Our dealers keep getting asked for a joint actuator module for small legged robots, light arms and exoskeletons: motor and driver electronics in one round body that bolts straight between two links. I'd plan on 2,000 a year. It has to hold 1.3 kg on a 100 mm lever all day. That means 1.3 N m at 370 rpm, 4.1 N m for two seconds when a leg lands, and 435 rpm unloaded, all on 24 V and with no more than 65 W of steady draw. Keep it within 60 mm diameter by 42 mm and under 230 g. It must turn without end, a person must be able to push it back by hand, and lost motion should stay under 20 arcmin.

The robots already exist, so the interfaces are fixed. The body takes three M2.5 screws on a 47.5 mm circle, at the front or the back, and some customers bolt a solid plate across the back. The moving link has three M2.5 screws on a 27 mm circle, reaching 3 mm in, and a 15 mm pilot 1.5 mm high. It hangs on our output alone. Power comes on an XT30 plug from a battery that wanders between 16 and 28 V. Control is CAN at 1 Mbit/s, with a serial port for setup. Use is indoors and dry, -20 to 50 °C, bolted to a metal link that sheds heat at about 3 K/W. The robot homes its joints at power-up. Its emergency stop cuts our supply, and a limp joint is acceptable then.

Dealers should be able to swap the motor without disturbing the output side. Build cost has to stay under 130 euros. We're a small precision machine shop with two assemblers, and there's about 25,000 euros for tooling in total.

**Design reasoning**

## What the joint has to carry

Rated output is 1.3 N m × 38.7 rad/s = 50 W, so 65 W of supply leaves 15 W for all losses. At peak, 4.1 N m is 41 N on the 100 mm lever. Pushing the joint back by hand calls for a low ratio and little friction.

## Finding 4.1 N m inside 60 × 42 mm

A flat motor with a 20 mm gap radius and a 4.9 mm stack should give about 0.44 N m at peak. I scale from that.

| Option | At the size limits | Verdict |
|---|---|---|
| Direct drive | 23.5 mm gap radius, 25 mm stack: 0.44 × (23.5/20)² × 25/4.9 = 3.1 N m | Too weak |
| Strain-wave gear | Ratios start near 30:1, so the motor turns at 11,100 rpm | Hard to push back |
| Planetary stage inside the stator | Ring about 13 mm in radius, so a 10:1 sun is 13/9 = 1.4 mm | Thinner than its shaft |
| Planetary stage in front of the motor | Sun 2.25 mm in pitch radius | Chosen |
| Inner rotor | With 8.5 mm of teeth and iron outside it, the gap radius is 17.7 instead of 23.5 mm: 57% of the torque | Outer rotor chosen |
| One crossed-roller output bearing | Compact, but dearer than two ball bearings | Two ball bearings |

The result is 53 mm in diameter and 37.7 mm long without its guards: gears in front, motor behind them, board at the rear.

## A sun that the hob can leave

Teeth of 15, 60 and 135 give 1 + 135/15 = 10:1. Three planets fit evenly, since (15 + 135)/3 is whole. At module 0.3 they run on an 11.25 mm radius. A profile shift of 0.5 lifts the sun's root radius to 2.025 mm, just above the 1.995 mm journal, so the hob runs out freely. Unshifted, the root would be 1.875 mm and the hob would cut the journal.

Each mesh carries 4.1/(6 × 0.01125) = 61 N at peak. Contact pressure at the sun is 190 × √(65/4 × 1.62) = about 970 MPa, where 1.62/mm is the flanks' joint curvature. At the ring that is 0.18/mm, which gives about 320 MPa. Sun and planets are therefore case-hardened. The ring has only 1.5 mm behind its roots and would distort in a quench, so it is cut from pre-hardened steel.

Every tooth is thinned by 0.02 mm, which gives 0.04/11.25 = 12 arcmin at the output.

Each pin takes 121 N and is held at both ends, in the flange and in the carrier plate. Bending is 217 N mm on a 3 mm section, or 82 MPa.

## Bearings that also hold the ring gear

Two 35 × 44 × 5 mm ball bearings sit on either side of the gears, 9.4 mm apart between centres. With the link 10 mm in front of the flange, 41 N puts 41 × 23.7/9.4 = 103 N on the front one, far below its static rating of about 1,600 N.

The front ring presses bearing, ring gear, shim and second bearing onto a shoulder in the housing with about 2,400 N. The ring gear must resist 0.9 × 4.1 = 3.7 N m. With friction of 0.12 on two faces at 21.4 mm, that takes 720 N. I estimate that 1,300 N remain when the joint has settled and is hot. Three radial screws reach into keyways as a positive stop, and stay 0.3 mm off the keyway floors so that they can't bend the ring.

The shim is selected for 0.03 to 0.05 mm of end play.

## Turns: torque against speed

The motor has 24 slots, 28 poles, 16 laminations and 30 turns a tooth, for 187 rpm/V. The output needs 4.1/(10 × 0.97) = 0.42 N m from it. The 4.9 mm stack, with 14 laminations and 37 turns, would give 0.44 N m at 7.3 A r.m.s., but unloaded only 24 × 173/10 = 415 rpm. Thirty-five turns would reach 439 rpm but leave no torque margin at that current. The longer stack reaches both: 415 × 37 × 14/(30 × 16) = 448 rpm, and 0.44 × 16/14 = 0.50 N m cold, for which the driver passes 7.3 × 37/30 = 9.0 A.

The rotor is located by the bearing in the motor base. Its shaft only slides in the pilot bearing in the flange, so thrust on the output doesn't reach the motor.

## Heat, feedback and wires

At rated torque I estimate that the motor takes 2.2 A and loses no more than 11 W. Gears and electronics add about 2 W, and 13 W over 3 K/W is 39 K, so the body reaches 89 °C in 50 °C air and the winding 105 to 110 °C. That burns a hand, so a vented plastic guard covers the side, 1 mm thick and 1.9 mm off the body, and a second one covers the rear face when that is free. Their surface temperature is still to be tested. The front face has only 1 mm to the moving link, so it is laser-marked with the hot-surface sign, and the manual calls for a guard on the customer's hot link. A sign stops no burn, so the front face remains a burn risk: the buyer must be asked whether that guard can cover it too. The motor base's rim seats in the housing, with thermal paste, to carry that heat. A soft pad takes the transistors' heat to the rear cover.

Since the robot homes itself, one encoder chip on the board is enough. It faces a magnet on the rotor across 1 mm. Transistors rated at 60 V and a surge diode cover the 28 V battery.

Three motor leads loop over the board's rim, and the thermistor has a keyed plug. No wire crosses the turning joint. The power plug enters from the side. The signal plugs go in through openings in the rear face before a plate or the rear guard is mounted, so a fitted guard is unscrewed first. All of them should then lie below that face, so that a solid plate can seat there.

## What each piece is made from

A steel main housing would add 56 g (11.0 cm³) and break the mass limit, so the body is aluminium. At 2,000 a year the tooling money goes to a lamination die and a ring-gear broach, and the housings are turned from stock.

| Piece | Material | Process |
|---|---|---|
| Main housing, rear cover, motor base | 6061-T6 | Turned, drilled or milled, anodised |
| Front ring, output flange | 7075-T6 | Turned, drilled or milled, anodised |
| Carrier plate, rotor hub | 7075-T6 | Turned, milled or drilled |
| Ring gear | 42CrMo4, pre-hardened | Turned, broached, faces ground |
| Planet pins | 42CrMo4, pre-hardened | Turned, ground |
| Planet gears, sun shaft | 16MnCr5 | Turned, hobbed, case-hardened, ground |
| Rotor yoke | S235 | Turned, zinc plated |
| Magnet holder | Brass C360 | Turned, slotted |
| 16 laminations | M270-35A | Stamped |
| Driver board | FR4, six layers | Etched, reflowed |
| Thermal pad | Silicone | Die-cut |
| Side guard, rear guard | Nylon PA12 | Laser-sintered, without tooling |

Bearings, magnets, winding wire, slot insulation, shim, screws, connectors and electronic parts are bought.

## Gears from the front, motor from the back

1. Both output bearings are pressed onto their journals with retaining compound. The carrier plate, with pins, planets and rear bearing, enters the housing from the front. Shim, radial screws and greased ring gear follow.
2. The flange goes onto the pins and is screwed from behind. The front ring closes the stack.
3. The finished motor slides in from the rear while the flange is turned until the sun meshes.
4. The board is screwed on, the leads are soldered, and the cover clamps the motor base.
5. The side guard slides on from the rear and is glued to the main housing with silicone. Three countersunk screws hold the rear guard in the free mounting threads. They are nylon, since steel heads would get as hot as the body. The rear guard is left off when the body is bolted at the back.

For service, the rear guard is unscrewed, the cover and motor come out rearward through the side guard, and the gears stay closed. A screw in a mounting thread serves to draw the cover. Changing only the board means unsoldering three leads.

## Check against the brief

| Target | Verdict |
|---|---|
| 60 × 42 mm | Met: 58.8 × 40.2 mm with both guards |
| 230 g | To be weighed: about 220 g, 9 g of it in the guards, which leaves 10 g for leads, grease and the board's small parts |
| 1.3 N m lasting | To be tested, also at standstill, where one phase takes twice its share of heat; it needs the metal link, and free air won't hold it for long |
| 4.1 N m for 2 s | To be tested: 14 laminations would give 4.3 N m cold, and with magnets at 90 °C about 8% less, or 3.9 N m, a miss; the 16 should give 3.9 × 16/14 = 4.5 N m hot. The peak takes 8.2 A, or 90 W in 9.4 g of copper: 50 K in 2 s, and 100 K in the worst phase at standstill. From 105 °C that passes the slot insulation's 180 °C unless the teeth draw off enough; this must be worked out, and copper added if they don't |
| 370 rpm loaded | To be tested: (24 - √6 × 2.2 × 0.33) × 18.7 = 415 rpm cold; hot copper takes some speed, and weaker hot magnets return some |
| 435 rpm unloaded | To be tested: 24 × 187/10 = 448 rpm by estimate |
| 65 W | To be tested: 50/0.97 + 11 = 63 W, plus about 0.5 W for the electronics |
| 20 arcmin | To be tested: 12 from the teeth, before bearing play |
| Pushed back by hand | To be tested |
| Endless turning | Met: no wire or stop on the output |
| Link hangs on the output alone | Met: 103 N on the front bearing, against about 1,600 N |
| 4.1 N m with the body bolted at the back | To be tested: at about 600 N each, the three M2 cover screws hold 3 × 600 × 0.12 × 0.024 = 5.2 N m by friction |
| CAN at 1 Mbit/s, serial port | To be tested; the board has a socket for each |
| Screw circles, pilot, plugs | Met: 47.5 and 27 mm, 3.3 mm of thread for 3 mm, XT30. The 15 mm recess is 2 mm deep for 1.5 mm, but its fit on the pilot must still be set |
| Solid plate across the back | To be tested: the power socket ends only 0.1 mm below the rear face, so the tolerances must be added up, and the socket sunk deeper if they exceed it |
| 16 to 28 V | Met by the transistors, 60 V against 28 V; the gate driver and converter have no type yet and must be chosen for the whole range. Speed falls with voltage |
| -20 to 50 °C | To be tested cold: at -20 °C the journals shrink 0.015 mm more than the bearings, which uses up their 0.01 mm press, so retaining compound holds the inner rings as well. Drawing a ring in by the missing 0.005 mm loads the bond with 210,000 × 0.005/35 × 1.5/18.25 = 2.5 MPa; at k5's lower limit 0.013 mm is missing, for 6.4 MPa, which the compound must be shown to hold. At 89 °C the journals grow 0.027 mm more than the rings, which with the press can use up the C3 clearance, so drag must be tested hot, and a wider clearance chosen if it binds |
| Motor swap | Met: hub and sun draw out through the carrier plate's bore, 4.7 against 5.1 mm in radius; keeping the old board means unsoldering its leads |
| 130 euros, tooling money | Not costed; ball bearings, a single encoder and turned housings serve them, but parts, die, broach and assembly hours must be priced before release |

Other weak spots: only 0.4 mm of metal separates the front screw holes from the bearing seat, which follows from the 47.5 mm circle and the 44 mm bearing. The moving link's three M2.5 screws, at about 900 N each, hold 3 × 900 × 0.12 × 0.0135 = 4.4 N m by friction, barely above the peak. The manual therefore asks for class 12.9, tightened to 1,500 N each, for 7.3 N m; a pull test must first clear the 3 mm of thread. There are no seals beyond the bearing shields. The joint drops when power is cut.

The guards, the motor with its 9.0 A driver, the bonded bearings and the link screws must all be tested before we release the joint.

design.py (build123d, millimetres) builds the pieces and their assembly, and ends with product, the parts list, where each made piece names the folder of its shop programs. Its other words: bodies: what moves as one, the first standing still; joins: how the copies of a body hold; joints: a tree, each at 0 in the pose drawn; couples: gears, screws, belts and cables; cables: drawn only; order: each copy with the way it comes from, and how far; show: about six seconds of the product at work; stands: false if it is held, hung or bolted down; mounted: what a wall, door or bench holds; part_of: the larger machine; in_place: wound, tied or threaded where it sits; yearly: how many are made in a year; spec: the ratings, loads, sizes and flows of such a product; drives: what moves each axis; tools: tool points with their payload; tolerances: datums, sizes and fits that matter, by piece. Part 1 of 2:

FILE: design.py
"""Robot joint actuator, 53 x 37.7 mm without its guards: outer-rotor motor, 10:1 planetary stage and driver in one cylinder."""
import math

from build123d import *


# The pieces on the centre line share one origin: z is the depth behind the flange's face, y is up.
# A turned outline is a list of corners (radius, depth) or (radius, depth, chamfer).

# Body
BODY_R, LENGTH = 26.5, 37.7
RING_FRONT, FRONT_SEAM, SEAM = 1, 4, 25.2
SEAM_GAP = 0.15  # the front ring seats on the output bearings and the rear cover on the motor base, so both seams stay open
SEAM_EDGE, FRONT_EDGE, REAR_EDGE, LEAD_IN = 0.1, 0.4, 0.3, 0.3
SPIGOT_R, SPIGOT_PLAY, RING_REAR, LIP_ROOT = 25.7, 0.01, 6, 0.2  # the front ring holds most of the front bearing, on a spigot in the housing
LIP_LAND_R, LIP_RELIEF = 20, 0.3  # the lip bears on the outer ring only, and falls away from the turning inner ring
RAMP, RAMP_RISE = 0.4, 0.1  # a slim lead-in where the screw holes pass close by
BOLT_R = 23.75  # mounting face: three M2.5 on a 47.5 circle, front and rear
MOUNT_ANGLE, SCREW_ANGLE, RADIAL_ANGLE = 0, 60, 30
RADIAL_Z, RADIAL_HEAD_R = 8.2, 26.4
M25, M25_PITCH, M25_CLEAR, M25_HEAD, M25_SINK, M25_KEY, M25_MOUTH = 2.5, 0.45, 2.7, 4.4, 4.5, 1.5, 2.9
M2, M2_PITCH, M2_CLEAR, M2_HEAD, M2_SINK, M2_KEY, M2_MOUTH = 2, 0.4, 2.2, 3.8, 3.9, 1.3, 2.3
M25_DRILL, M2_DRILL, DRILL_POINT = M25 - M25_PITCH, M2 - M2_PITCH, 140
RADIAL_SINK = M25_SINK + 2 * (BODY_R - RADIAL_HEAD_R)
FRONT_SCREW, RADIAL_SCREW, REAR_SCREW, CARRIER_SCREW, BOARD_SCREW = 10, 5, 20, 12, 4  # lengths
FRONT_THREAD, REAR_THREAD, MOUNT_THREAD, MOUNT_RELIEF = 5.6, 4.8, 5, 2  # depths
GLUE = 0.02  # room for adhesive, a side; retaining compound takes half

# Output flange
FLANGE_R, FLANGE_EDGE, FLANGE_GAP, FLANGE_TURN = 18.5, 0.5, 0.2, 63
OUTPUT_BOLT_R, OUTPUT_THREAD = 13.5, 3.3  # output face: three M2.5 on a 27 circle, 15 register
RECESS_R, RECESS_DEPTH, PILOT_EDGE = 7.5, 2, 0.2
POST_R, POST_ANGLE, PILOT_Z = 12.25, 60, 3

# Bearings: bore, outside, width, inner ring's outside, outer ring's inside where the shields are sunk, flange's diameter and width
OUTPUT_BEARING = (35, 44, 5, 38, 41.8, None)  # 6707ZZ C3
ROTOR_BEARING = (4, 8, 3, 5.2, None, None)  # MR84ZZ
PLANET_BEARING = (3, 10, 4, 5.2, None, (11.5, 1))  # F623ZZ
RACEWAY, RING_GAP = 0.25, 0.04  # inside the bearings
JOURNAL_PRESS, PIN_PRESS, SHAFT_PLAY = 0.01, 0.004, 0.01  # k5 on the carrier and the planet pins; the sun shaft slides into its bearings
JOURNAL_R, SEAT_R, BEARING_W = (OUTPUT_BEARING[0] + JOURNAL_PRESS) / 2, OUTPUT_BEARING[1] / 2, OUTPUT_BEARING[2]
SHAFT_R, SMALL_SEAT_R, SMALL_W = (ROTOR_BEARING[0] - SHAFT_PLAY) / 2, ROTOR_BEARING[1] / 2 + GLUE / 2, ROTOR_BEARING[2]
PIN_D, PLANET_BORE_R, FACE_WIDTH = PLANET_BEARING[0], PLANET_BEARING[1] / 2 + GLUE / 2, PLANET_BEARING[2]
PLANET_RECESS_R, PLANET_RECESS = PLANET_BEARING[5][0] / 2 + 0.1, PLANET_BEARING[5][1]
SMALL_SHOULDER_R, INNER_SHOULDER_R = 3.4, ROTOR_BEARING[3] / 2

# Planetary stage, 1 + 135 / 15 = 10
MODULE, PRESSURE_ANGLE, SHIFT, BACKLASH, PLANET_PLAY = 0.3, 20, 0.5, 0.02, 0.2
SUN_TEETH, PLANET_TEETH, RING_TEETH = 15, 60, 135
RATIO, PLANET_RATIO = 1 + RING_TEETH / SUN_TEETH, -RING_TEETH / PLANET_TEETH
ORBIT_R = MODULE * (SUN_TEETH + PLANET_TEETH) / 2
SUN_TIP_R, PLANET_TIP_R = MODULE * (SUN_TEETH / 2 + 1 + SHIFT), MODULE * (PLANET_TEETH / 2 + 1 - SHIFT)
RING_TIP_R, RING_ROOT_R, RING_R = 19.85, MODULE * (RING_TEETH / 2 + 1.25 - SHIFT), SEAT_R - SPIGOT_PLAY
KEY_W, KEY_FLOOR_R = 2.6, RADIAL_HEAD_R - RADIAL_SCREW - 0.3  # the radial screws seat on their heads, and their tips key the ring gear
# The front ring clamps bearing, ring gear, shim and bearing on the housing's shoulder with 2400 N, so the ring gear stays fast when the joint has settled and is hot.
FRONT_BEARING_Z, SHIM, SHIM_BORE, SHIM_D = 1.8, 0.2, 41.5, 43.9
GEAR_FRONT = FRONT_BEARING_Z + BEARING_W
PLANET_Z, GEAR_REAR = GEAR_FRONT + PLANET_PLAY, GEAR_FRONT + FACE_WIDTH + 2 * PLANET_PLAY
RING_END, STACK_END, SUN_REAR = GEAR_REAR - SHIM, GEAR_REAR + BEARING_W, GEAR_REAR + 0.5  # the longer sun keeps the rotor hub off the planets

# Carrier: the flange's posts are a spigot in the plate, which shuts the grease in round the rotor hub
POST_IN_R, PLATE_RECESS_R, POST_END, PLANET_ROOM_R, POST_CLEAR_Z = 9.6, 15.2, 12.7, 9.5, 6.5
POST_OUT_R = PLATE_RECESS_R - SPIGOT_PLAY / 2
PLATE_BORE_R, PLATE_WEB_Z, PLATE_CUP_R, PLATE_LIP_R, PLATE_END = 5.1, 14.5, 16.2, 18.4, 16.9
PIN_HOLE, PIN_DRILL, PIN_MOUTH, PIN_Z, PIN_EDGE, COLLAR_R = 1.7, 2.8, 3.4, 5.3, 0.3, 2.3
PIN_NOSE_R, PIN_SEAT_R, PIN_FOOT_R = (PIN_D - 0.02) / 2, (PIN_D + PIN_PRESS) / 2, (PIN_D + 0.01) / 2  # slides into the flange, carries the bearing, is pressed into the plate
FLANGE_POCKET_R, FLANGE_POCKET_ANGLE, FLANGE_POCKET_D, FLANGE_POCKET_Z = 13, 26, 6, 1.8

# Main housing and rear cover inside; the motor base seats all round, since its heat leaves there
SHOULDER_R, SHOULDER_Z, MOTOR_ROOM_R, REGISTER_R, COVER_REGISTER_R, BASE_SEAT, REAR_SCREW_R = 21, 17, 22.7, 25.3, 25.35, 21.7, 24.2
COVER_BORE_R, COVER_FLOOR, COVER_BAY_R, COVER_BAY_W, COVER_BAY_ARC = 21.4, 36.5, 23, 4.4, 37

# Motor: 24 slots, 28 poles, 30 turns of 0.315 mm wire a tooth, delta: 187 rpm/V and 0.67 ohms between leads
SLOTS, POLES, LAMINATIONS, SHEET = 24, 28, 16, 0.35
STATOR_R, STATOR_BORE_R, SLOT_ROOT_R, SHOE_R, TOOTH_W, SLOT_MOUTH, SLOT_CORNER = 20, 11.5, 13.3, 19.1, 1.6, 1.3, 0.2
STACK_Z, STACK = 20.15, LAMINATIONS * SHEET
COAT, COAT_IN_R, COAT_OUT_R = 0.15, 12.5, 19.9  # epoxy on the slots and both ends of the stack; bore, seat and rim are masked
COIL_IN_R, COIL_OUT_R, END_TURN, COIL_GAP, JUMPER = 13.5, 18.9, 1.4, 0.12, 0.6
AIR_GAP, MAGNET_T, MAGNET_LENGTH, MAGNET_ARC, YOKE_T = 0.25, 1, 6.2, 10.5, 1
MAGNET_R = STATOR_R + AIR_GAP
YOKE_IN_R = MAGNET_R + MAGNET_T
YOKE_R, MAGNET_Z = YOKE_IN_R + YOKE_T, STACK_Z + (STACK - MAGNET_LENGTH) / 2
YOKE_Z, YOKE_END = 17.9, 26.1
HUB_SCREW, HUB_SCREW_Z, FLAT_R, FLAT_LENGTH = 3, 13.7, 1.7, 2.5  # the hub is bonded on, and set on a flat
HUB_BORE_R, HUB_NOSE_R, HUB_TAIL_R = ROTOR_BEARING[0] / 2, FLAT_R + HUB_SCREW, 3.2
HUB_SEAT_R = HUB_BORE_R - GLUE / 2
WEB_FRONT, WEB_REAR, HUB_RIM_R = 17.4, 18.3, MAGNET_R
COMB_END, COMB_ARC = MAGNET_Z + 0.8, MAGNET_ARC + 0.2  # teeth on the hub's rim space the magnets
HUB_WINDOWS, HUB_WINDOW_R, HUB_WINDOW_D = 6, 13.8, 10

# Motor base and encoder. The bearing in the base locates the rotor; the shaft floats in the pilot bearing, so no thrust on the flange reaches it
MOTOR_BEARING_Z = 21
MOTOR_BEARING_END = MOTOR_BEARING_Z + SMALL_W
SHAFT_END = MOTOR_BEARING_END - 0.2  # the magnet holder clamps the inner ring on the hub
STATOR_STOP_R, RIM_IN_R, BASE_R = 12.3, 23.1, REGISTER_R - 0.015
WALL_FRONT, WALL_REAR, HOLDER_ROOM_R, HOLDER_ROOM_Z = 27.6, 28.8, 4.7, 24.9
SLEEVE_HOLES, SLEEVE_HOLE_R, SLEEVE_HOLE_D = 8, 8.2, 4.5
WINDOW_ANGLES, WINDOW_R, WINDOW_W, WINDOW_ARC, NOTCH_W, BOSS_D = (90, 180), 17.5, 6, 30, 2.4, 4.4
STUD, STUD_NECK_R, STUD_NECK, SHAFT_THREAD = 4, 0.72, 1.3, 4.6
HOLDER_R, HOLDER_STEP, HOLDER_SLOT, HOLDER_SLOT_DEPTH = 3.85, 1.3, 1.2, 0.8
SENSE_MAGNET_D, SENSE_MAGNET_T, SENSE_GAP, CHIP_T = 6, 2.5, 1, 1.1

# Driver board, 39 x 42, and its ports
BOARD_TOP, BOARD_T = 32.4, 1.2
BOARD_Z = BOARD_TOP - BOARD_T
HOLDER_END = BOARD_Z - CHIP_T - SENSE_GAP
BOARD_W, BOARD_H, BOARD_R, TAB_Y, TAB_W, EAR_R, BOARD_CORNER, BOARD_HOLE = 39, 42, 21, -23, 14.4, 2.7, 1, 2.1
BOARD_HOLES = [(x, y) for x in (-15.5, 15.5) for y in (-13.5, 13.5)]
PHASE_PITCH, PHASE_Y, PHASE_HOLE, FET_Y, FET_SIZE, FET_T = 8, 16.6, 1.2, 11.4, 3.3, 0.9
PHASE_X = [-PHASE_PITCH, 0, PHASE_PITCH]
FET_X = [x + side * PHASE_PITCH / 4 for x in PHASE_X for side in (-1, 1)]
PHASE_WAYS = [((-4.4, 18.3), (-4.4, 21.4)), ((2.9, 18.6), (2.9, 21.8)), ((4.4, 18.3), (4.4, 21.4))]  # where each lead leaves the coils, and where it passes the board's rim
PHASE_LEAD, NTC_LEAD, NTC_R, NTC_ANGLE, NTC_SIZE = 1, 0.4, 17.5, 165, (1.4, 2.4, 1)
POWER_Y, POWER_PITCH, POWER_HOLE, POWER_POSTS, POWER_POST_Y, POWER_POST_HOLE = -11.5, 5, 1.9, 11, -10, 1  # AMASS XT30PW-M
POWER_W, POWER_H, POWER_BACK, POWER_MOUTH, POWER_PLAY, WIRE_WAY = 9.9, 5.2, -4.1, -13.1, 0.45, 1  # the signal wires leave on both sides of it
HEADER_PITCH, HEADER_HOLE, HEADER_END, HEADER_BACK, HEADER_MOUTH, HEADER_H = 1.25, 0.5, 1.5, 1.05, -4.45, 3.5  # Molex PicoBlade 53048, side entry
HEADER_WALL, HEADER_DEPTH, PLUG_GRIP = 0.45, 2.9, 1.1
CAN_PORT, SERIAL_PORT, NTC_PORT = (-8.7, -8.4, 4, 0), (8.1, -8.4, 3, 0), (-13.6, 8.6, 2, -90)  # x, y, pins, turn
PLUG_BAY_Y, PLUG_BAY_LENGTH, HEADER_PLAY, PORT_CORNER = -14.7, 6, 0.6, 1.1  # the signal plugs and their wires lie below the rear face
LAMPS, LAMP_HOLE = [(13.4, -5.3 - 2 * k) for k in range(3)], 1.2
PAD_SIZE, PAD_CORNER = (24, 3, 4), 0.5

# Guards: the side guard stays 0.3 short of both mounting faces, and its ribs reach the main housing only, so the cover slides out through it
GUARD_R, GUARD_T, GUARD_GAP, GUARD_EDGE = 29.4, 1, 1.5, 0.3
GUARD_RIBS, GUARD_RIB_W, GUARD_RIB_Z, GUARD_RIB_LENGTH = 6, 1.6, 6, 18
VENTS, VENT_ANGLE, VENT_W, VENT_Z, VENT_LENGTH, REAR_VENT_R, REAR_VENT_ARC = 12, 15, 2.5, 17, 22, 19, 35
GUARD_FOOT_D, GUARD_SCREW, GUARD_HEAD, GUARD_SINK, GUARD_SLOT = 5, 6, 4.7, 4.8, 0.6  # the rear guard's screws use the free mounting threads
GUARD_END = LENGTH + GUARD_GAP + GUARD_T

RING_SHOULDER, HOUSING_FRONT, HOUSING_FACE = FRONT_SEAM - SEAM_GAP / 2, FRONT_SEAM + SEAM_GAP / 2, RING_REAR + SEAM_GAP
HOUSING_END, COVER_FRONT, RING_SPIGOT_R = SEAM - SEAM_GAP / 2, SEAM + SEAM_GAP / 2, SPIGOT_R - SPIGOT_PLAY
FRONT_RING = [(FLANGE_R + FLANGE_GAP, RING_FRONT), (BODY_R, RING_FRONT, FRONT_EDGE), (BODY_R, RING_SHOULDER, SEAM_EDGE), (RING_SPIGOT_R, RING_SHOULDER),
              (RING_SPIGOT_R, RING_REAR - RAMP), (RING_SPIGOT_R - RAMP_RISE, RING_REAR), (SEAT_R + RAMP_RISE, RING_REAR), (SEAT_R, RING_REAR - RAMP),
              (SEAT_R, FRONT_BEARING_Z, LIP_ROOT), (LIP_LAND_R, FRONT_BEARING_Z), (FLANGE_R + FLANGE_GAP, FRONT_BEARING_Z - LIP_RELIEF)]
MAIN_HOUSING = [(SPIGOT_R, HOUSING_FRONT, LEAD_IN), (BODY_R, HOUSING_FRONT, SEAM_EDGE), (BODY_R, HOUSING_END, SEAM_EDGE),
                (REGISTER_R, HOUSING_END, LEAD_IN), (REGISTER_R, BASE_SEAT), (MOTOR_ROOM_R, BASE_SEAT), (MOTOR_ROOM_R, SHOULDER_Z),
                (SHOULDER_R, SHOULDER_Z), (SHOULDER_R, STACK_END), (SEAT_R, STACK_END), (SEAT_R, HOUSING_FACE + RAMP),
                (SEAT_R + RAMP_RISE, HOUSING_FACE), (SPIGOT_R, HOUSING_FACE)]
REAR_COVER = [(COVER_REGISTER_R, COVER_FRONT, LEAD_IN), (BODY_R, COVER_FRONT, SEAM_EDGE), (BODY_R, LENGTH, REAR_EDGE), (0, LENGTH),
              (0, COVER_FLOOR), (COVER_BORE_R, COVER_FLOOR), (COVER_BORE_R, WALL_REAR), (COVER_REGISTER_R, WALL_REAR)]
OUTPUT_FLANGE = [(SMALL_SEAT_R, RECESS_DEPTH, PILOT_EDGE), (RECESS_R, RECESS_DEPTH), (RECESS_R, 0, FLANGE_EDGE), (FLANGE_R, 0, FLANGE_EDGE),
                 (FLANGE_R, FRONT_BEARING_Z), (JOURNAL_R, FRONT_BEARING_Z), (JOURNAL_R, GEAR_FRONT, LEAD_IN), (POST_OUT_R, GEAR_FRONT),
                 (POST_OUT_R, POST_END, LEAD_IN), (POST_IN_R, POST_END), (POST_IN_R, GEAR_FRONT), (SMALL_SHOULDER_R, GEAR_FRONT),
                 (SMALL_SHOULDER_R, PILOT_Z + SMALL_W), (SMALL_SEAT_R, PILOT_Z + SMALL_W)]
CARRIER_PLATE = [(PLATE_RECESS_R, GEAR_REAR, PILOT_EDGE), (JOURNAL_R, GEAR_REAR, LEAD_IN), (JOURNAL_R, STACK_END), (PLATE_LIP_R, STACK_END),
                 (PLATE_LIP_R, PLATE_END, SEAM_EDGE), (PLATE_CUP_R, PLATE_END), (PLATE_CUP_R, PLATE_WEB_Z), (PLATE_BORE_R, PLATE_WEB_Z, LEAD_IN),
                 (PLATE_BORE_R, POST_END), (PLATE_RECESS_R, POST_END)]
PLANET_PIN = [(0, PIN_Z), (PIN_NOSE_R, PIN_Z, PIN_EDGE), (PIN_NOSE_R, PLANET_Z), (PIN_SEAT_R, PLANET_Z), (PIN_SEAT_R, PLANET_Z + FACE_WIDTH),
              (COLLAR_R, PLANET_Z + FACE_WIDTH), (COLLAR_R, POST_END), (PIN_FOOT_R, POST_END), (PIN_FOOT_R, PLATE_WEB_Z + PIN_EDGE, PIN_EDGE), (0, PLATE_WEB_Z + PIN_EDGE)]
RING_BLANK = [(RING_TIP_R, GEAR_FRONT), (RING_R, GEAR_FRONT, LEAD_IN), (RING_R, RING_END, LEAD_IN), (RING_TIP_R, RING_END)]
PLANET_BLANK = [(PLANET_RECESS_R, 0), (PLANET_TIP_R, 0, 0.15), (PLANET_TIP_R, FACE_WIDTH, 0.15), (PLANET_BORE_R, FACE_WIDTH),
                (PLANET_BORE_R, PLANET_RECESS, LEAD_IN), (PLANET_RECESS_R, PLANET_RECESS)]
SUN_BLANK = [(0, PILOT_Z), (SHAFT_R, PILOT_Z, PILOT_EDGE), (SHAFT_R, GEAR_FRONT), (SUN_TIP_R, GEAR_FRONT, LEAD_IN), (SUN_TIP_R, SUN_REAR),
             (HUB_SEAT_R, SUN_REAR), (HUB_SEAT_R, COMB_END), (SHAFT_R, COMB_END), (SHAFT_R, SHAFT_END, LEAD_IN), (0, SHAFT_END)]
ROTOR_HUB = [(HUB_BORE_R, SUN_REAR, PILOT_EDGE), (HUB_NOSE_R, SUN_REAR, LEAD_IN), (HUB_NOSE_R, WEB_FRONT), (YOKE_R, WEB_FRONT), (YOKE_R, YOKE_Z),
             (YOKE_IN_R - GLUE, YOKE_Z), (YOKE_IN_R - GLUE, COMB_END, PILOT_EDGE), (HUB_RIM_R, COMB_END), (HUB_RIM_R, WEB_REAR), (HUB_TAIL_R, WEB_REAR),
             (HUB_TAIL_R, COMB_END), (INNER_SHOULDER_R, COMB_END), (INNER_SHOULDER_R, MOTOR_BEARING_Z), (HUB_BORE_R, MOTOR_BEARING_Z)]
ROTOR_YOKE = [(YOKE_IN_R, YOKE_Z, LEAD_IN), (YOKE_R, YOKE_Z), (YOKE_R, YOKE_END, LEAD_IN), (YOKE_IN_R, YOKE_END)]
SLEEVE_R, STACK_REAR = STATOR_BORE_R - GLUE, STACK_Z + STACK
MOTOR_BASE = [(SMALL_SEAT_R, STACK_Z, LEAD_IN), (SLEEVE_R, STACK_Z, LEAD_IN), (SLEEVE_R, STACK_REAR), (STATOR_STOP_R, STACK_REAR),
              (STATOR_STOP_R, WALL_FRONT), (RIM_IN_R, WALL_FRONT), (RIM_IN_R, BASE_SEAT), (BASE_R, BASE_SEAT, LEAD_IN), (BASE_R, WALL_REAR, LEAD_IN),
              (HOLDER_ROOM_R, WALL_REAR), (HOLDER_ROOM_R, HOLDER_ROOM_Z), (SMALL_SHOULDER_R, HOLDER_ROOM_Z), (SMALL_SHOULDER_R, MOTOR_BEARING_END),
              (SMALL_SEAT_R, MOTOR_BEARING_END)]
POCKET_R, STUD_TIP, STUD_END = SENSE_MAGNET_D / 2 + GLUE, MOTOR_BEARING_END - STUD, MOTOR_BEARING_END - STUD_NECK
MAGNET_HOLDER = [(0, STUD_TIP), (M2 / 2, STUD_TIP, 0.25), (M2 / 2, STUD_END), (STUD_NECK_R, STUD_END), (STUD_NECK_R, MOTOR_BEARING_END),
                 (INNER_SHOULDER_R, MOTOR_BEARING_END), (INNER_SHOULDER_R, MOTOR_BEARING_END + HOLDER_STEP), (HOLDER_R, MOTOR_BEARING_END + HOLDER_STEP),
                 (HOLDER_R, HOLDER_END), (POCKET_R, HOLDER_END, 0.2), (POCKET_R, HOLDER_END - SENSE_MAGNET_T), (0, HOLDER_END - SENSE_MAGNET_T)]

UP, DOWN = (Align.CENTER, Align.CENTER, Align.MIN), (Align.CENTER, Align.CENTER, Align.MAX)


def polar(radius, angle):
    return radius * math.cos(math.radians(angle)), radius * math.sin(math.radians(angle))


def around(first, count=3):
    return [first + 360 / count * k for k in range(count)]


def contour(corners):
    """The points of a turned outline, with its chamfers cut."""
    points = []
    for k, (r, z, *size) in enumerate(corners):
        if not size:
            points.append((r, z))
            continue
        for other in (corners[k - 1], corners[(k + 1) % len(corners)]):
            share = size[0] / math.dist((r, z), other[:2])
            points.append((r + (other[0] - r) * share, z + (other[1] - z) * share))
    return points


def half_section(corners):
    with BuildSketch(Plane.XZ) as section:
        Polygon(*contour(corners), align=None)
    return section.sketch


def facing_front(depth):
    """A face that looks toward the flange."""
    return Plane((0, 0, depth), x_dir=(1, 0, 0), z_dir=(0, 0, -1))


def drilled_depth(thread, pitch):
    """A blind hole goes on past its thread, for the tap's lead."""
    return round(thread + 1.5 * pitch + 0.04, 1)


def point_depth(diameter):
    return diameter / 2 / math.tan(math.radians(DRILL_POINT / 2))


def blind_hole(size, depth, drill, drill_depth, edge):
    """A tapped or reamed blind hole that opens on z = 0 and runs to -z."""
    mouth = [(size / 2 + edge, 0), (size / 2, -edge)] if edge else [(size / 2, 0)]
    with BuildPart() as hole:
        revolve(half_section([(0, 0), *mouth, (size / 2, -depth), (drill / 2, -depth), (drill / 2, -drill_depth),
                              (0, -drill_depth - point_depth(drill))]), Axis.Z)
    return hole.part


def plain_hole(size, depth):
    with BuildPart() as hole:
        revolve(half_section([(0, 0), (size / 2, 0), (size / 2, -depth), (0, -depth - point_depth(size))]), Axis.Z)
    return hole.part


def blind_thread(size, pitch, depth, edge=0.05):
    return blind_hole(size, depth, size - pitch, drilled_depth(depth, pitch), edge)


def arc_slots(depth, radius, width, arc, angles):
    with BuildSketch(Plane.XY.offset(depth)) as slots:
        with Locations(*[Rot(0, 0, a) for a in angles]):
            SlotArc(Edge.make_circle(radius, start_angle=-arc / 2, end_angle=arc / 2), width)
    return slots.sketch


def flank(teeth, shift, thinner, root_r, tip_r, steps):
    """(radius, degrees from the tooth's middle) up an involute flank."""
    alpha = math.radians(PRESSURE_ANGLE)
    involute = lambda a: math.tan(a) - a
    base_r = MODULE * teeth / 2 * math.cos(alpha)
    half = (math.pi / 2 + 2 * shift * math.tan(alpha) - thinner / MODULE) / teeth + involute(alpha)
    radii = [root_r + (tip_r - root_r) * k / steps for k in range(steps + 1)]
    return [(r, math.degrees(half - involute(math.acos(min(base_r / r, 1))))) for r in radii]


def tooth_gaps(depth, teeth, side, first):
    """The gaps all round a gear; side is one flank, as (radius, degrees from the gap's middle)."""
    left, right = ([polar(r, way * h) for r, h in side] for way in (-1, 1))
    with BuildSketch() as gap:
        with BuildLine():
            ThreePointArc(*left)
            ThreePointArc(left[-1], (side[-1][0], 0), right[-1])
            ThreePointArc(*right)
            Line(right[0], left[0])
        make_face()
    with BuildSketch(Plane.XY.offset(depth)) as gaps:
        with PolarLocations(0, teeth, first):
            add(gap.sketch)
    return gaps.sketch


def hobbed_gaps(depth, teeth, shift, tip_r):
    """An outside gear has its first tooth on +x."""
    side = flank(teeth, shift, BACKLASH, tip_r - 2.25 * MODULE, tip_r + 0.02, 2)
    return tooth_gaps(depth, teeth, [(r, 180 / teeth - h) for r, h in side], 180 / teeth)


def ring_flank(steps):
    """The ring gear has its first gap on +x."""
    return flank(RING_TEETH, -SHIFT, -BACKLASH, RING_TIP_R - 0.02, RING_ROOT_R, steps)


def header_place(port):
    """A signal socket on the board, with its mouth toward its own -y."""
    x, y, _, turn = port
    return Pos(x, y) * Rot(0, 0, turn)


def header_pins(port):
    return [tuple((header_place(port) * Pos(HEADER_PITCH * (k - (port[2] - 1) / 2), 0)).position)[:2] for k in range(port[2])]


def header_length(pins):
    return HEADER_PITCH * (pins - 1) + 2 * HEADER_END


def plug_bay(port):
    """x, y, width and height of the opening in the rear cover in front of a signal socket."""
    return port[0], PLUG_BAY_Y, header_length(port[2]) + 2 * HEADER_PLAY, PLUG_BAY_LENGTH


def make_front_ring():
    with BuildPart() as ring:
        revolve(half_section(FRONT_RING), Axis.Z)
        with Locations(facing_front(RING_FRONT)):
            with PolarLocations(BOLT_R, 3, SCREW_ANGLE):
                CounterSinkHole(M25_CLEAR / 2, M25_SINK / 2, counter_sink_angle=90)
            with PolarLocations(BOLT_R, 3, MOUNT_ANGLE):
                CounterSinkHole(M25 / 2, M25_MOUTH / 2, counter_sink_angle=90)
    return ring.part


def make_main_housing():
    front_thread, rear_thread = blind_thread(M25, M25_PITCH, FRONT_THREAD, 0), blind_thread(M2, M2_PITCH, REAR_THREAD, 0)
    relief = plain_hole(M25_CLEAR, MOUNT_RELIEF)
    with BuildPart() as housing:
        revolve(half_section(MAIN_HOUSING), Axis.Z)
        with Locations(facing_front(HOUSING_FACE)):
            with PolarLocations(BOLT_R, 3, SCREW_ANGLE):
                add(front_thread, mode=Mode.SUBTRACT)
            with PolarLocations(BOLT_R, 3, MOUNT_ANGLE):  # room for the tips of the mounting screws
                add(relief, mode=Mode.SUBTRACT)
        with Locations((0, 0, BASE_SEAT)), PolarLocations(REAR_SCREW_R, 3, SCREW_ANGLE):
            add(rear_thread, mode=Mode.SUBTRACT)
        with Locations(*radial_places(BODY_R)):
            CounterSinkHole(M25 / 2, RADIAL_SINK / 2, BODY_R - SEAT_R + 0.5, 90)
    return housing.part


def radial_places(radius):
    return [Rot(0, 0, a) * Pos(radius, 0, RADIAL_Z) * Rot(0, 90, 0) for a in around(RADIAL_ANGLE)]


def make_rear_cover():
    bays = arc_slots(WALL_REAR, COVER_BAY_R, COVER_BAY_W, COVER_BAY_ARC, around(RADIAL_ANGLE, 6))
    thread = blind_thread(M25, M25_PITCH, MOUNT_THREAD)
    with BuildPart() as cover:
        revolve(half_section(REAR_COVER), Axis.Z)
        extrude(bays, COVER_FLOOR - WALL_REAR, mode=Mode.SUBTRACT)
        with Locations((0, 0, LENGTH)):
            with PolarLocations(REAR_SCREW_R, 3, SCREW_ANGLE):
                CounterSinkHole(M2_CLEAR / 2, M2_SINK / 2, LENGTH - WALL_REAR, 90)
            with PolarLocations(BOLT_R, 3, MOUNT_ANGLE):
                add(thread, mode=Mode.SUBTRACT)
            with Locations(*LAMPS):
                Hole(LAMP_HOLE / 2, LENGTH - COVER_FLOOR)
        with BuildSketch(Plane.XY.offset(COVER_FLOOR)):
            for x, y, width, height in map(plug_bay, (CAN_PORT, SERIAL_PORT)):
                with Locations((x, y)):
                    RectangleRounded(width, height, PORT_CORNER)
        extrude(amount=LENGTH - COVER_FLOOR, mode=Mode.SUBTRACT)
        with BuildSketch(Plane.XY.offset(BOARD_TOP - POWER_PLAY)):  # notch for the power plug and the signal wires
            with Locations((0, POWER_Y + POWER_BACK + POWER_PLAY)):
                RectangleRounded(POWER_W + 2 * WIRE_WAY, BODY_R, PORT_CORNER, align=(Align.CENTER, Align.MAX))
        extrude(amount=LENGTH, mode=Mode.SUBTRACT)
    return cover.part


def make_side_guard():
    with BuildPart() as guard:
        with BuildSketch(Plane.XY.offset(RING_FRONT + GUARD_EDGE)):
            Circle(GUARD_R)
            Circle(GUARD_R - GUARD_T, mode=Mode.SUBTRACT)
        extrude(amount=LENGTH - RING_FRONT - 2 * GUARD_EDGE)
        with BuildSketch(Plane.XY.offset(GUARD_RIB_Z)):  # ribs that keep the air gap
            with PolarLocations(BODY_R + GLUE, GUARD_RIBS):
                Rectangle(GUARD_R - GUARD_T / 2 - BODY_R, GUARD_RIB_W, align=(Align.MIN, Align.CENTER))
        extrude(amount=GUARD_RIB_LENGTH)
        with Locations((0, 0, VENT_Z)), PolarLocations(GUARD_R, VENTS, VENT_ANGLE):
            Box(4 * GUARD_T, VENT_W, VENT_LENGTH, mode=Mode.SUBTRACT)
        with BuildSketch(Plane.XY.offset(BOARD_TOP - POWER_PLAY)):  # the cover's notch goes on through the guard
            Rectangle(POWER_W + 2 * WIRE_WAY, 2 * GUARD_R, align=(Align.CENTER, Align.MAX))
        extrude(amount=LENGTH, mode=Mode.SUBTRACT)
    return guard.part


def make_rear_guard():
    vents = arc_slots(LENGTH + GUARD_GAP, REAR_VENT_R, VENT_W, REAR_VENT_ARC, around(0, 6))
    with BuildPart() as guard:
        with Locations((0, 0, LENGTH + GUARD_GAP)):
            Cylinder(GUARD_R, GUARD_T, align=UP)
            with Locations(*LAMPS):
                Hole(LAMP_HOLE / 2)
        extrude(vents, GUARD_T, mode=Mode.SUBTRACT)
        with Locations((0, 0, LENGTH + GUARD_GAP)), PolarLocations(BOLT_R, 3, MOUNT_ANGLE):
            Cylinder(GUARD_FOOT_D / 2, GUARD_GAP, align=DOWN)
        with Locations((0, 0, GUARD_END)), PolarLocations(BOLT_R, 3, MOUNT_ANGLE):
            CounterSinkHole(M25_CLEAR / 2, GUARD_SINK / 2, counter_sink_angle=90)
    return guard.part


def flange_pockets():
    return [polar(FLANGE_POCKET_R, a + side * FLANGE_POCKET_ANGLE) for a in around(0) for side in (-1, 1)]


def make_output_flange():
    thread = blind_thread(M25, M25_PITCH, OUTPUT_THREAD)
    pin_hole = blind_hole(PIN_D, PIN_HOLE, PIN_DRILL, PIN_HOLE + 0.5, (PIN_MOUTH - PIN_D) / 2)
    with BuildPart() as flange:
        revolve(half_section(OUTPUT_FLANGE), Axis.Z)
        with Locations((0, 0, GEAR_FRONT)), PolarLocations(ORBIT_R, 3):  # planet pockets, which leave three posts
            Cylinder(PLANET_ROOM_R, POST_END - GEAR_FRONT, align=UP, mode=Mode.SUBTRACT)
            add(pin_hole, mode=Mode.SUBTRACT)
        with Locations((0, 0, FLANGE_POCKET_Z)), Locations(*flange_pockets()):  # lightening pockets
            Cylinder(FLANGE_POCKET_D / 2, GEAR_FRONT - FLANGE_POCKET_Z, align=UP, mode=Mode.SUBTRACT)
        with Locations(facing_front(0)):
            with PolarLocations(OUTPUT_BOLT_R, 3):
                add(thread, mode=Mode.SUBTRACT)
            with PolarLocations(POST_R, 3, POST_ANGLE):
                CounterSinkHole(M2 / 2, M2_MOUTH / 2, counter_sink_angle=90)
        with Locations((0, 0, POST_END)), PolarLocations(POST_R, 3, POST_ANGLE):
            Cylinder(M2_CLEAR / 2, POST_END - POST_CLEAR_Z, align=DOWN, mode=Mode.SUBTRACT)
    return flange.part


def make_carrier_plate():
    with BuildPart() as plate:
        revolve(half_section(CARRIER_PLATE), Axis.Z)
        with Locations(facing_front(POST_END)):
            with PolarLocations(ORBIT_R, 3):
                CounterSinkHole(PIN_D / 2, PIN_MOUTH / 2, counter_sink_angle=90)
            with PolarLocations(POST_R, 3, POST_ANGLE):
                Hole(M2_CLEAR / 2)
    return plate.part


def make_planet_pin():
    with BuildPart() as pin:
        revolve(half_section(PLANET_PIN), Axis.Z)
    return pin.part


def make_ring_gear():
    gaps = tooth_gaps(GEAR_FRONT, RING_TEETH, ring_flank(2), 0)
    with BuildPart() as gear:
        revolve(half_section(RING_BLANK), Axis.Z)
        extrude(gaps, RING_END - GEAR_FRONT, dir=(0, 0, 1), mode=Mode.SUBTRACT)
        with BuildSketch(Plane.XY.offset(GEAR_FRONT)):  # keyways for the tips of the radial screws
            with PolarLocations(KEY_FLOOR_R, 3, RADIAL_ANGLE):
                Rectangle(KEY_W, KEY_W, align=(Align.MIN, Align.CENTER))
        extrude(amount=RING_END - GEAR_FRONT, mode=Mode.SUBTRACT)
    return gear.part


def make_planet_gear():
    gaps = hobbed_gaps(0, PLANET_TEETH, -SHIFT, PLANET_TIP_R)
    with BuildPart() as gear:
        revolve(half_section(PLANET_BLANK), Axis.Z)
        extrude(gaps, FACE_WIDTH, dir=(0, 0, 1), mode=Mode.SUBTRACT)
    return gear.part


def make_sun_shaft():
    gaps, thread = hobbed_gaps(GEAR_FRONT, SUN_TEETH, SHIFT, SUN_TIP_R), blind_thread(M2, M2_PITCH, SHAFT_THREAD)
    with BuildPart() as shaft:
        revolve(half_section(SUN_BLANK), Axis.Z)
        extrude(gaps, SUN_REAR - GEAR_FRONT, dir=(0, 0, 1), mode=Mode.SUBTRACT)
        with Locations((FLAT_R, 0, HUB_SCREW_Z)):  # flat for the hub's set screw
            Box(SHAFT_R, 2 * SHAFT_R, FLAT_LENGTH, align=(Align.MIN, Align.CENTER, Align.CENTER), mode=Mode.SUBTRACT)
        with Locations((0, 0, SHAFT_END)):
            add(thread, mode=Mode.SUBTRACT)
    return shaft.part


def hub_screw_place():
    return Pos(HUB_NOSE_R, 0, HUB_SCREW_Z) * Rot(0, 90, 0)


def magnet_seat():
    """The gap between two teeth of the hub's rim, on +x."""
    inner, outer, half = HUB_RIM_R - MAGNET_T, YOKE_R, COMB_ARC / 2
    return [polar(inner, -half), polar(outer, -half), polar(outer, half), polar(inner, half)]


def make_rotor_hub():
    with BuildPart() as hub:
        revolve(half_section(ROTOR_HUB), Axis.Z)
        with Locations((0, 0, WEB_REAR)), PolarLocations(HUB_WINDOW_R, HUB_WINDOWS):
            Hole(HUB_WINDOW_D / 2)
        with Locations(hub_screw_place()):
            Hole(M2 / 2, HUB_NOSE_R - FLAT_R + 0.5)
        with BuildSketch(Plane.XY.offset(MAGNET_Z)):  # a seat for each magnet
            with PolarLocations(0, POLES):
                Polygon(*magnet_seat(), align=None)
        extrude(amount=COMB_END - MAGNET_Z, mode=Mode.SUBTRACT)
    return hub.part


def make_rotor_yoke():
    with BuildPart() as yoke:
        revolve(half_section(ROTOR_YOKE), Axis.Z)
    return yoke.part


def make_motor_base():
    windows = arc_slots(WALL_FRONT, WINDOW_R, WINDOW_W, WINDOW_ARC, WINDOW_ANGLES)
    with BuildPart() as base:
        revolve(half_section(MOTOR_BASE), Axis.Z)
        extrude(windows, WALL_REAR - WALL_FRONT, mode=Mode.SUBTRACT)
        with Locations((0, 0, WALL_REAR)):
            with PolarLocations(SLEEVE_HOLE_R, SLEEVE_HOLES):
                Hole(SLEEVE_HOLE_D / 2)
            with Locations(*BOARD_HOLES):
                Cylinder(BOSS_D / 2, BOARD_Z - WALL_REAR, align=UP)
        with Locations((0, 0, BOARD_Z)), Locations(*BOARD_HOLES):
            Hole(M2 / 2, BOARD_Z - WALL_FRONT)
        with BuildSketch(Plane.XY.offset(BASE_SEAT)):  # the cover's screws pass here and keep the base from turning
            with PolarLocations(RIM_IN_R + NOTCH_W, 3, SCREW_ANGLE):
                SlotCenterToCenter(2 * NOTCH_W, NOTCH_W)
        extrude(amount=WALL_REAR - BASE_SEAT, mode=Mode.SUBTRACT)
    return base.part


def slot_corners():
    """One slot of the stator, between the teeth at 0 and 15 degrees; its mouth runs out past the rim."""
    half = 180 / SLOTS
    turned = lambda x, y, angle: tuple(Vector(x, y).rotate(Axis.Z, angle))[:2]
    neck = (SHOE_R - SLOT_MOUTH / 2 * math.sin(math.radians(half))) / math.cos(math.radians(half))
    side = [turned(SLOT_ROOT_R, TOOTH_W / 2, -half), turned(SHOE_R, TOOTH_W / 2, -half), (neck, -SLOT_MOUTH / 2), (STATOR_R + 0.6, -SLOT_MOUTH / 2)]
    return [turned(x, y, half) for x, y in side + [(x, -y) for x, y in reversed(side)]]


def stator_slot(coat=0):
    with BuildSketch() as slot:
        Polygon(*slot_corners(), align=None)
        fillet(slot.vertices(), SLOT_CORNER)
        if coat:
            offset(amount=-coat)
    return slot.sketch


def slotted_ring(inner_r, outer_r, slot):
    with BuildSketch() as ring:
        Circle(outer_r)
        Circle(inner_r, mode=Mode.SUBTRACT)
        with PolarLocations(0, SLOTS):
            add(slot, mode=Mode.SUBTRACT)
    return ring.sketch


def make_stator_lamination():
    outline = slotted_ring(STATOR_BORE_R, STATOR_R, stator_slot())
    with BuildPart() as lamination:
        extrude(outline, SHEET, dir=(0, 0, 1))
    return lamination.part


def make_stator_insulation():
    coated, bare = slotted_ring(COAT_IN_R, COAT_OUT_R, stator_slot(COAT)), slotted_ring(STATOR_BORE_R, STATOR_R, stator_slot())
    with BuildPart() as insulation:
        extrude(coated, STACK / 2 + COAT, both=True)
        extrude(bare, STACK / 2, both=True, mode=Mode.SUBTRACT)
    return insulation.part


def make_winding():
    with BuildPart() as coil:
        for radius in (COIL_IN_R, COIL_OUT_R):
            half = radius * math.tan(math.pi / SLOTS) - COIL_GAP
            with BuildSketch(Plane.YZ.offset(radius)):
                RectangleRounded(2 * half, STACK + 2 * END_TURN, half - TOOTH_W / 2 - 0.2)
        loft(ruled=True)
        Box(2 * STATOR_R, TOOTH_W + 2 * COAT, STACK + 2 * COAT, mode=Mode.SUBTRACT)
    with BuildPart() as winding:
        with PolarLocations(0, SLOTS):
            add(coil.part)
        with BuildSketch(Plane.XY.offset(STACK / 2 + 2 * COAT)):  # the wires from coil to coil
            Circle(COIL_IN_R + JUMPER / 2)
            Circle(COIL_IN_R - JUMPER / 2, mode=Mode.SUBTRACT)
        extrude(amount=JUMPER)
    return winding.part


def make_rotor_magnet():
    with BuildPart() as magnet:
        with BuildSketch(Plane.XZ):
            with Locations((MAGNET_R, 0)):
                Rectangle(MAGNET_T - GLUE, MAGNET_LENGTH, align=Align.MIN)
        revolve(axis=Axis.Z, revolution_arc=MAGNET_ARC)
    return magnet.part


def make_magnet_holder():
    with BuildPart() as holder:
        revolve(half_section(MAGNET_HOLDER), Axis.Z)
        with Locations((0, 0, HOLDER_END)):  # screwdriver slot
            Box(3 * HOLDER_R, HOLDER_SLOT, HOLDER_SLOT_DEPTH, align=DOWN, mode=Mode.SUBTRACT)
    return holder.part


def board_outline():
    with BuildSketch() as outline:
        Circle(BOARD_R)
        with Locations((0, TAB_Y)):
            Rectangle(BOARD_W, BOARD_H, align=(Align.CENTER, Align.MIN), mode=Mode.INTERSECT)
            Rectangle(TAB_W, BOARD_R, align=(Align.CENTER, Align.MIN))
        with Locations(*BOARD_HOLES):
            Circle(EAR_R)
        fillet(outline.vertices().filter_by(lambda v: min(abs(v.X), abs(v.Y)) > 1 and sum(v in e.vertices() for e in outline.edges()) == 2), BOARD_CORNER)
    return outline.sketch


def make_driver_board():
    outline = board_outline()
    holes = [(BOARD_HOLE, BOARD_HOLES), (PHASE_HOLE, [(x, PHASE_Y) for x in PHASE_X]),
             (POWER_HOLE, [(s * POWER_PITCH / 2, POWER_Y) for s in (-1, 1)]), (POWER_POST_HOLE, [(s * POWER_POSTS / 2, POWER_Y + POWER_POST_Y) for s in (-1, 1)]),
             (HEADER_HOLE, header_pins(CAN_PORT) + header_pins(SERIAL_PORT) + header_pins(NTC_PORT))]
    with BuildPart() as board:
        extrude(outline, BOARD_T, dir=(0, 0, 1))
        for size, places in holes:
            with Locations(*places):
                Hole(size / 2)
    return board.part


def make_thermal_pad():
    with BuildPart() as pad:
        with BuildSketch():
            RectangleRounded(*PAD_SIZE[:2], PAD_CORNER)
        extrude(amount=PAD_SIZE[2])
    return pad.part


def make_power_socket():
    with BuildPart() as socket:
        with Locations((0, POWER_MOUTH, 0)):
            Box(POWER_W, POWER_BACK - POWER_MOUTH, POWER_H, align=(Align.CENTER, Align.MIN, Align.MIN))
        with BuildSketch(Plane.XZ.offset(-POWER_MOUTH)) as mouth:  # keyed by two cut corners
            with Locations((0, POWER_H / 2)):
                Rectangle(POWER_W - 1, POWER_H - 1)
            chamfer(mouth.vertices().group_by(Axis.X)[0], 1.2)
        extrude(amount=-6, mode=Mode.SUBTRACT)
        with GridLocations(POWER_PITCH, 0, 2, 1):
            with Locations((0, POWER_MOUTH + 1, POWER_H / 2)):
                Cylinder(1, -POWER_MOUTH, rotation=(-90, 0, 0), align=UP)
            with Locations((0, 0, POWER_H / 2)):
                Cylinder(POWER_HOLE / 2 - 0.1, POWER_H / 2 + BOARD_T + 1.2, align=DOWN)
        with Locations((0, POWER_POST_Y, 0)), GridLocations(POWER_POSTS, 0, 2, 1):
            Box(1.4, 2, 1.5, align=UP)
            Cylinder(POWER_POST_HOLE / 2 - 0.1, BOARD_T + 0.6, align=DOWN)
    return socket.part


def header_mouth(pins):
    """The section of a signal plug, with its key on top."""
    with BuildSketch(Plane.XZ.offset(-HEADER_MOUTH)) as mouth:
        with Locations((0, HEADER_H / 2)):
            Rectangle(header_length(pins) - 2 * HEADER_WALL, HEADER_H - 2 * HEADER_WALL)
            Rectangle(header_length(pins) - 2 * HEADER_END, HEADER_H / 2, align=(Align.CENTER, Align.MIN))
    return mouth.sketch


def header_contacts(pins):
    with BuildPart() as contacts:
        with GridLocations(HEADER_PITCH, 0, pins, 1), Locations((0, 0, HEADER_H / 2)):
            Cylinder(0.16, HEADER_H / 2 + BOARD_T + 0.8, align=DOWN)
            with Locations((0, -1, 0)):
                Cylinder(0.16, HEADER_DEPTH, rotation=(90, 0, 0), align=UP)
    return contacts.part


def header(pins):
    mouth, contacts = header_mouth(pins), header_contacts(pins)
    with BuildPart() as socket:
        with Locations((0, HEADER_MOUTH, 0)):
            Box(header_length(pins), HEADER_BACK - HEADER_MOUTH, HEADER_H, align=(Align.CENTER, Align.MIN, Align.MIN))
        extrude(mouth, HEADER_DEPTH, dir=(0, 1, 0), mode=Mode.SUBTRACT)
        add(contacts)
    return socket.part


def make_can_socket():
    return header(CAN_PORT[2])


def make_serial_socket():
    return header(SERIAL_PORT[2])


def make_thermistor_socket():
    return header(NTC_PORT[2])


def make_thermistor_plug():
    mouth, contacts = header_mouth(NTC_PORT[2]), header_contacts(NTC_PORT[2])
    with BuildPart() as plug:
        extrude(mouth, HEADER_DEPTH, dir=(0, 1, 0))
        with Locations((0, HEADER_MOUTH, HEADER_WALL)):
            Box(header_length(NTC_PORT[2]), PLUG_GRIP, HEADER_H - HEADER_WALL, align=(Align.CENTER, Align.MAX, Align.MIN))
        add(contacts, mode=Mode.SUBTRACT)
    return plug.part


def make_encoder_chip():  # TSSOP-14
    with BuildPart() as chip:
        Box(4.4, 5, CHIP_T, align=DOWN)
        with GridLocations(0, 0.65, 1, 7):
            Box(6.4, 0.25, 0.15, align=DOWN)
    return chip.part


def make_mosfet():
    with BuildPart() as chip:
        Box(FET_SIZE, FET_SIZE, FET_T, align=UP)
    return chip.part


def make_thermistor():
    with BuildPart() as bead:
        Box(*NTC_SIZE, align=UP)
        fillet(bead.edges().filter_by(Axis.Z), 0.5)
    return bead.part


def raceway(bearing, play=0):
    """The groove of the inner ring, from front to rear."""
    width, shoulder = bearing[2:4]
    top, floor = shoulder / 2 + play, shoulder / 2 + play - RACEWAY
    return [(top, width / 2 - 2 * RACEWAY), (floor, width / 2 - RACEWAY), (floor, width / 2 + RACEWAY), (top, width / 2 + 2 * RACEWAY)]


def make_inner_ring(bearing):
    bore, _, width, shoulder, *_ = bearing
    edge = 0.3 if bore > 10 else 0.1
    with BuildPart() as ring:
        revolve(half_section([(bore / 2, 0, edge), (shoulder / 2, 0), *raceway(bearing), (shoulder / 2, width), (bore / 2, width, edge)]), Axis.Z)
    return ring.part


def make_outer_ring(bearing):
    """With its balls and shields."""
    bore, outside, width, shoulder, lip, flange = bearing
    edge, shield = 0.3 if bore > 10 else 0.2, shoulder / 2 + RING_GAP
    front = [(flange[0] / 2, 0), (flange[0] / 2, flange[1]), (outside / 2, flange[1])] if flange else [(outside / 2, 0, edge)]
    with BuildPart() as ring:
        revolve(half_section([(shield, 0), *front, (outside / 2, width, edge), (shield, width), *raceway(bearing, RING_GAP)[::-1]]), Axis.Z)
        if lip:  # shields that lie below the faces
            with Locations((0, 0, 0), (0, 0, width)):
                Cylinder(lip / 2, 0.4, mode=Mode.SUBTRACT)
    return ring.part


def make_washer(bore, outside, thickness):
    with BuildPart() as washer:
        Cylinder(outside / 2, thickness, align=UP)
        Hole(bore / 2)
    return washer.part


def make_rod(diameter, length, edge):
    with BuildPart() as rod:
        Cylinder(diameter / 2, length, align=UP)
        chamfer(rod.edges().filter_by(GeomType.CIRCLE), edge)
    return rod.part

def make_sunk_screw(size, length, head, sink, key):
    cone_end = (sink - size) / 2
    with BuildPart() as screw:
        revolve(half_section([(0, 0), (head / 2, 0), (head / 2, (head - sink) / 2), (size / 2, -cone_end), (size / 2, -length, 0.2), (0, -length)]), Axis.Z)
        with BuildSketch():
            RegularPolygon(key / 2, 6, major_radius=False)
        extrude(amount=-0.4 * size, mode=Mode.SUBTRACT)
    return screw.part


def make_guard_screw():  # slotted
    cone_end = (GUARD_SINK - M25) / 2
    with BuildPart() as screw:
        revolve(half_section([(0, 0), (GUARD_HEAD / 2, 0), (GUARD_HEAD / 2, (GUARD_HEAD - GUARD_SINK) / 2), (M25 / 2, -cone_end),
                              (M25 / 2, -GUARD_SCREW, 0.2), (0, -GUARD_SCREW)]), Axis.Z)
        Box(2 * GUARD_HEAD, GUARD_SLOT, GUARD_SLOT, align=DOWN, mode=Mode.SUBTRACT)
    return screw.part


def make_cap_screw(length):  # ISO 4762 M2
    with BuildPart() as screw:
        revolve(half_section([(0, M2), (M2_HEAD / 2, M2, 0.15), (M2_HEAD / 2, 0), (M2 / 2, 0), (M2 / 2, -length, 0.24), (0, -length)]), Axis.Z)
        with BuildSketch(Plane.XY.offset(M2)):
            RegularPolygon(0.75, 6, major_radius=False)
        extrude(amount=-1.1, mode=Mode.SUBTRACT)
    return screw.part


def make_set_screw():  # ISO 4026 M2
    with BuildPart() as screw:
        revolve(half_section([(0, 0), (M2 / 2, 0), (M2 / 2, -HUB_SCREW, 0.24), (0, -HUB_SCREW)]), Axis.Z)
        with BuildSketch():
            RegularPolygon(0.45, 6, major_radius=False)
        extrude(amount=-1.2, mode=Mode.SUBTRACT)
    return screw.part


BODY = Pos(0, 0, GUARD_R) * Rot(-90, 0, 180)
CARRIER = BODY * Rot(0, 0, FLANGE_TURN)
ROTOR = BODY * Rot(0, 0, RATIO * FLANGE_TURN + 180 / SUN_TEETH)
PINS = [CARRIER * Rot(0, 0, a) * Pos(ORBIT_R, 0, 0) for a in around(0)]
PLANETS = [pin * Pos(0, 0, PLANET_Z) * Rot(0, 0, PLANET_RATIO * FLANGE_TURN) for pin in PINS]
BOARD = BODY * Pos(0, 0, BOARD_TOP)
COIL_REAR = STACK_REAR + END_TURN
THERMISTOR = BODY * Rot(0, 0, NTC_ANGLE) * Pos(NTC_R, 0, COIL_REAR)

if __name__ == "__main__":
    output_inner, output_outer = make_inner_ring(OUTPUT_BEARING), make_outer_ring(OUTPUT_BEARING)
    rotor_inner, rotor_outer = make_inner_ring(ROTOR_BEARING), make_outer_ring(ROTOR_BEARING)
    planet_inner, planet_outer = make_inner_ring(PLANET_BEARING), make_outer_ring(PLANET_BEARING)
    planet, pin = make_planet_gear(), make_planet_pin()
    lamination, magnet, mosfet = make_stator_lamination(), make_rotor_magnet(), make_mosfet()
    front_screw = make_sunk_screw(M25, FRONT_SCREW, M25_HEAD, M25_SINK, M25_KEY)
    radial_screw = make_sunk_screw(M25, RADIAL_SCREW, M25_HEAD, M25_SINK, M25_KEY)
    rear_screw = make_sunk_screw(M2, REAR_SCREW, M2_HEAD, M2_SINK, M2_KEY)
    carrier_screw, board_screw, guard_screw = make_cap_screw(CARRIER_SCREW), make_cap_screw(BOARD_SCREW), make_guard_screw()
    assembly = Compound(children=[
        BODY * make_main_housing(),  # Main housing-1
        BODY * make_front_ring(),  # Front ring-1
        BODY * make_rear_cover(),  # Rear cover-1
        BODY * make_side_guard(),  # Side guard-1
        BODY * make_rear_guard(),  # Rear guard-1
        *[BODY * Pos(*polar(BOLT_R, a), GUARD_END) * guard_screw for a in around(MOUNT_ANGLE)],  # Guard screw
        *[BODY * Pos(*polar(BOLT_R, a), RING_FRONT) * Rot(180, 0, 0) * front_screw for a in around(SCREW_ANGLE)],  # Front screw
        *[BODY * place * radial_screw for place in radial_places(RADIAL_HEAD_R)],  # Ring gear screw
        *[BODY * Pos(*polar(REAR_SCREW_R, a), LENGTH) * rear_screw for a in around(SCREW_ANGLE)],  # Cover screw
        CARRIER * make_output_flange(),  # Output flange-1
        CARRIER * make_carrier_plate(),  # Carrier plate-1
        *[CARRIER * Pos(*polar(POST_R, a), PLATE_WEB_Z) * carrier_screw for a in around(POST_ANGLE)],  # Carrier screw
        *[BODY * Pos(0, 0, z) * output_inner for z in (FRONT_BEARING_Z, GEAR_REAR)],  # Output bearing inner ring
        *[BODY * Pos(0, 0, z) * output_outer for z in (FRONT_BEARING_Z, GEAR_REAR)],  # Output bearing outer ring
        BODY * make_ring_gear(),  # Ring gear-1
        BODY * Pos(0, 0, RING_END) * make_washer(SHIM_BORE, SHIM_D, SHIM),  # Bearing shim-1
        *[place * planet for place in PLANETS],  # Planet gear
        *[place * planet_inner for place in PLANETS],  # Planet bearing inner ring
        *[place * planet_outer for place in PLANETS],  # Planet bearing outer ring
        *[place * pin for place in PINS],  # Planet pin
        ROTOR * make_sun_shaft(),  # Sun shaft-1
        ROTOR * make_rotor_hub(),  # Rotor hub-1
        ROTOR * hub_screw_place() * make_set_screw(),  # Hub screw-1
        ROTOR * make_rotor_yoke(),  # Rotor yoke-1
        *[ROTOR * Pos(0, 0, MAGNET_Z) * Rot(0, 0, a) * magnet for a in around(-MAGNET_ARC / 2, POLES)],  # Rotor magnet
        *[BODY * Pos(0, 0, z) * rotor_inner for z in (PILOT_Z, MOTOR_BEARING_Z)],  # Rotor bearing inner ring
        *[BODY * Pos(0, 0, z) * rotor_outer for z in (PILOT_Z, MOTOR_BEARING_Z)],  # Rotor bearing outer ring
        ROTOR * make_magnet_holder(),  # Magnet holder-1
        ROTOR * Pos(0, 0, HOLDER_END - SENSE_MAGNET_T) * make_rod(SENSE_MAGNET_D, SENSE_MAGNET_T, 0.2),  # Encoder magnet-1
        BODY * make_motor_base(),  # Motor base-1
        *[BODY * Pos(0, 0, STACK_Z + SHEET * k) * lamination for k in range(LAMINATIONS)],  # Stator lamination
        BODY * Pos(0, 0, STACK_Z + STACK / 2) * make_stator_insulation(),  # Stator insulation-1
        BODY * Pos(0, 0, STACK_Z + STACK / 2) * make_winding(),  # Stator winding-1
        THERMISTOR * make_thermistor(),  # Thermistor-1
        BODY * Pos(0, 0, BOARD_Z) * make_driver_board(),  # Driver board-1
        *[BOARD * Pos(x, y) * board_screw for x, y in BOARD_HOLES],  # Board screw
        BODY * Pos(0, 0, BOARD_Z) * make_encoder_chip(),  # Encoder chip-1
        *[BOARD * Pos(x, FET_Y) * mosfet for x in FET_X],  # MOSFET
        BOARD * Pos(0, POWER_Y) * make_power_socket(),  # Power socket-1
        BOARD * header_place(CAN_PORT) * make_can_socket(),  # CAN socket-1
        BOARD * header_place(SERIAL_PORT) * make_serial_socket(),  # Serial socket-1
        BOARD * header_place(NTC_PORT) * make_thermistor_socket(),  # Thermistor socket-1
        BOARD * header_place(NTC_PORT) * make_thermistor_plug(),  # Thermistor plug-1
        BODY * Pos(0, FET_Y, COVER_FLOOR - PAD_SIZE[2]) * make_thermal_pad(),  # Thermal pad-1
    ])


def spot(place, x=0, y=0, z=0):
    return [round(v, 4) for v in (place * Pos(x, y, z)).position]


def outward(place):
    return [round(v, 4) for v in place.x_axis.direction]


def copies(name, count):
    return [f"{name}-{k + 1}" for k in range(count)]


def thread(size, pitch, start, end, male=False):
    return {"male": male, "d": size, "pitch": pitch, "from": list(start), "to": list(end)}
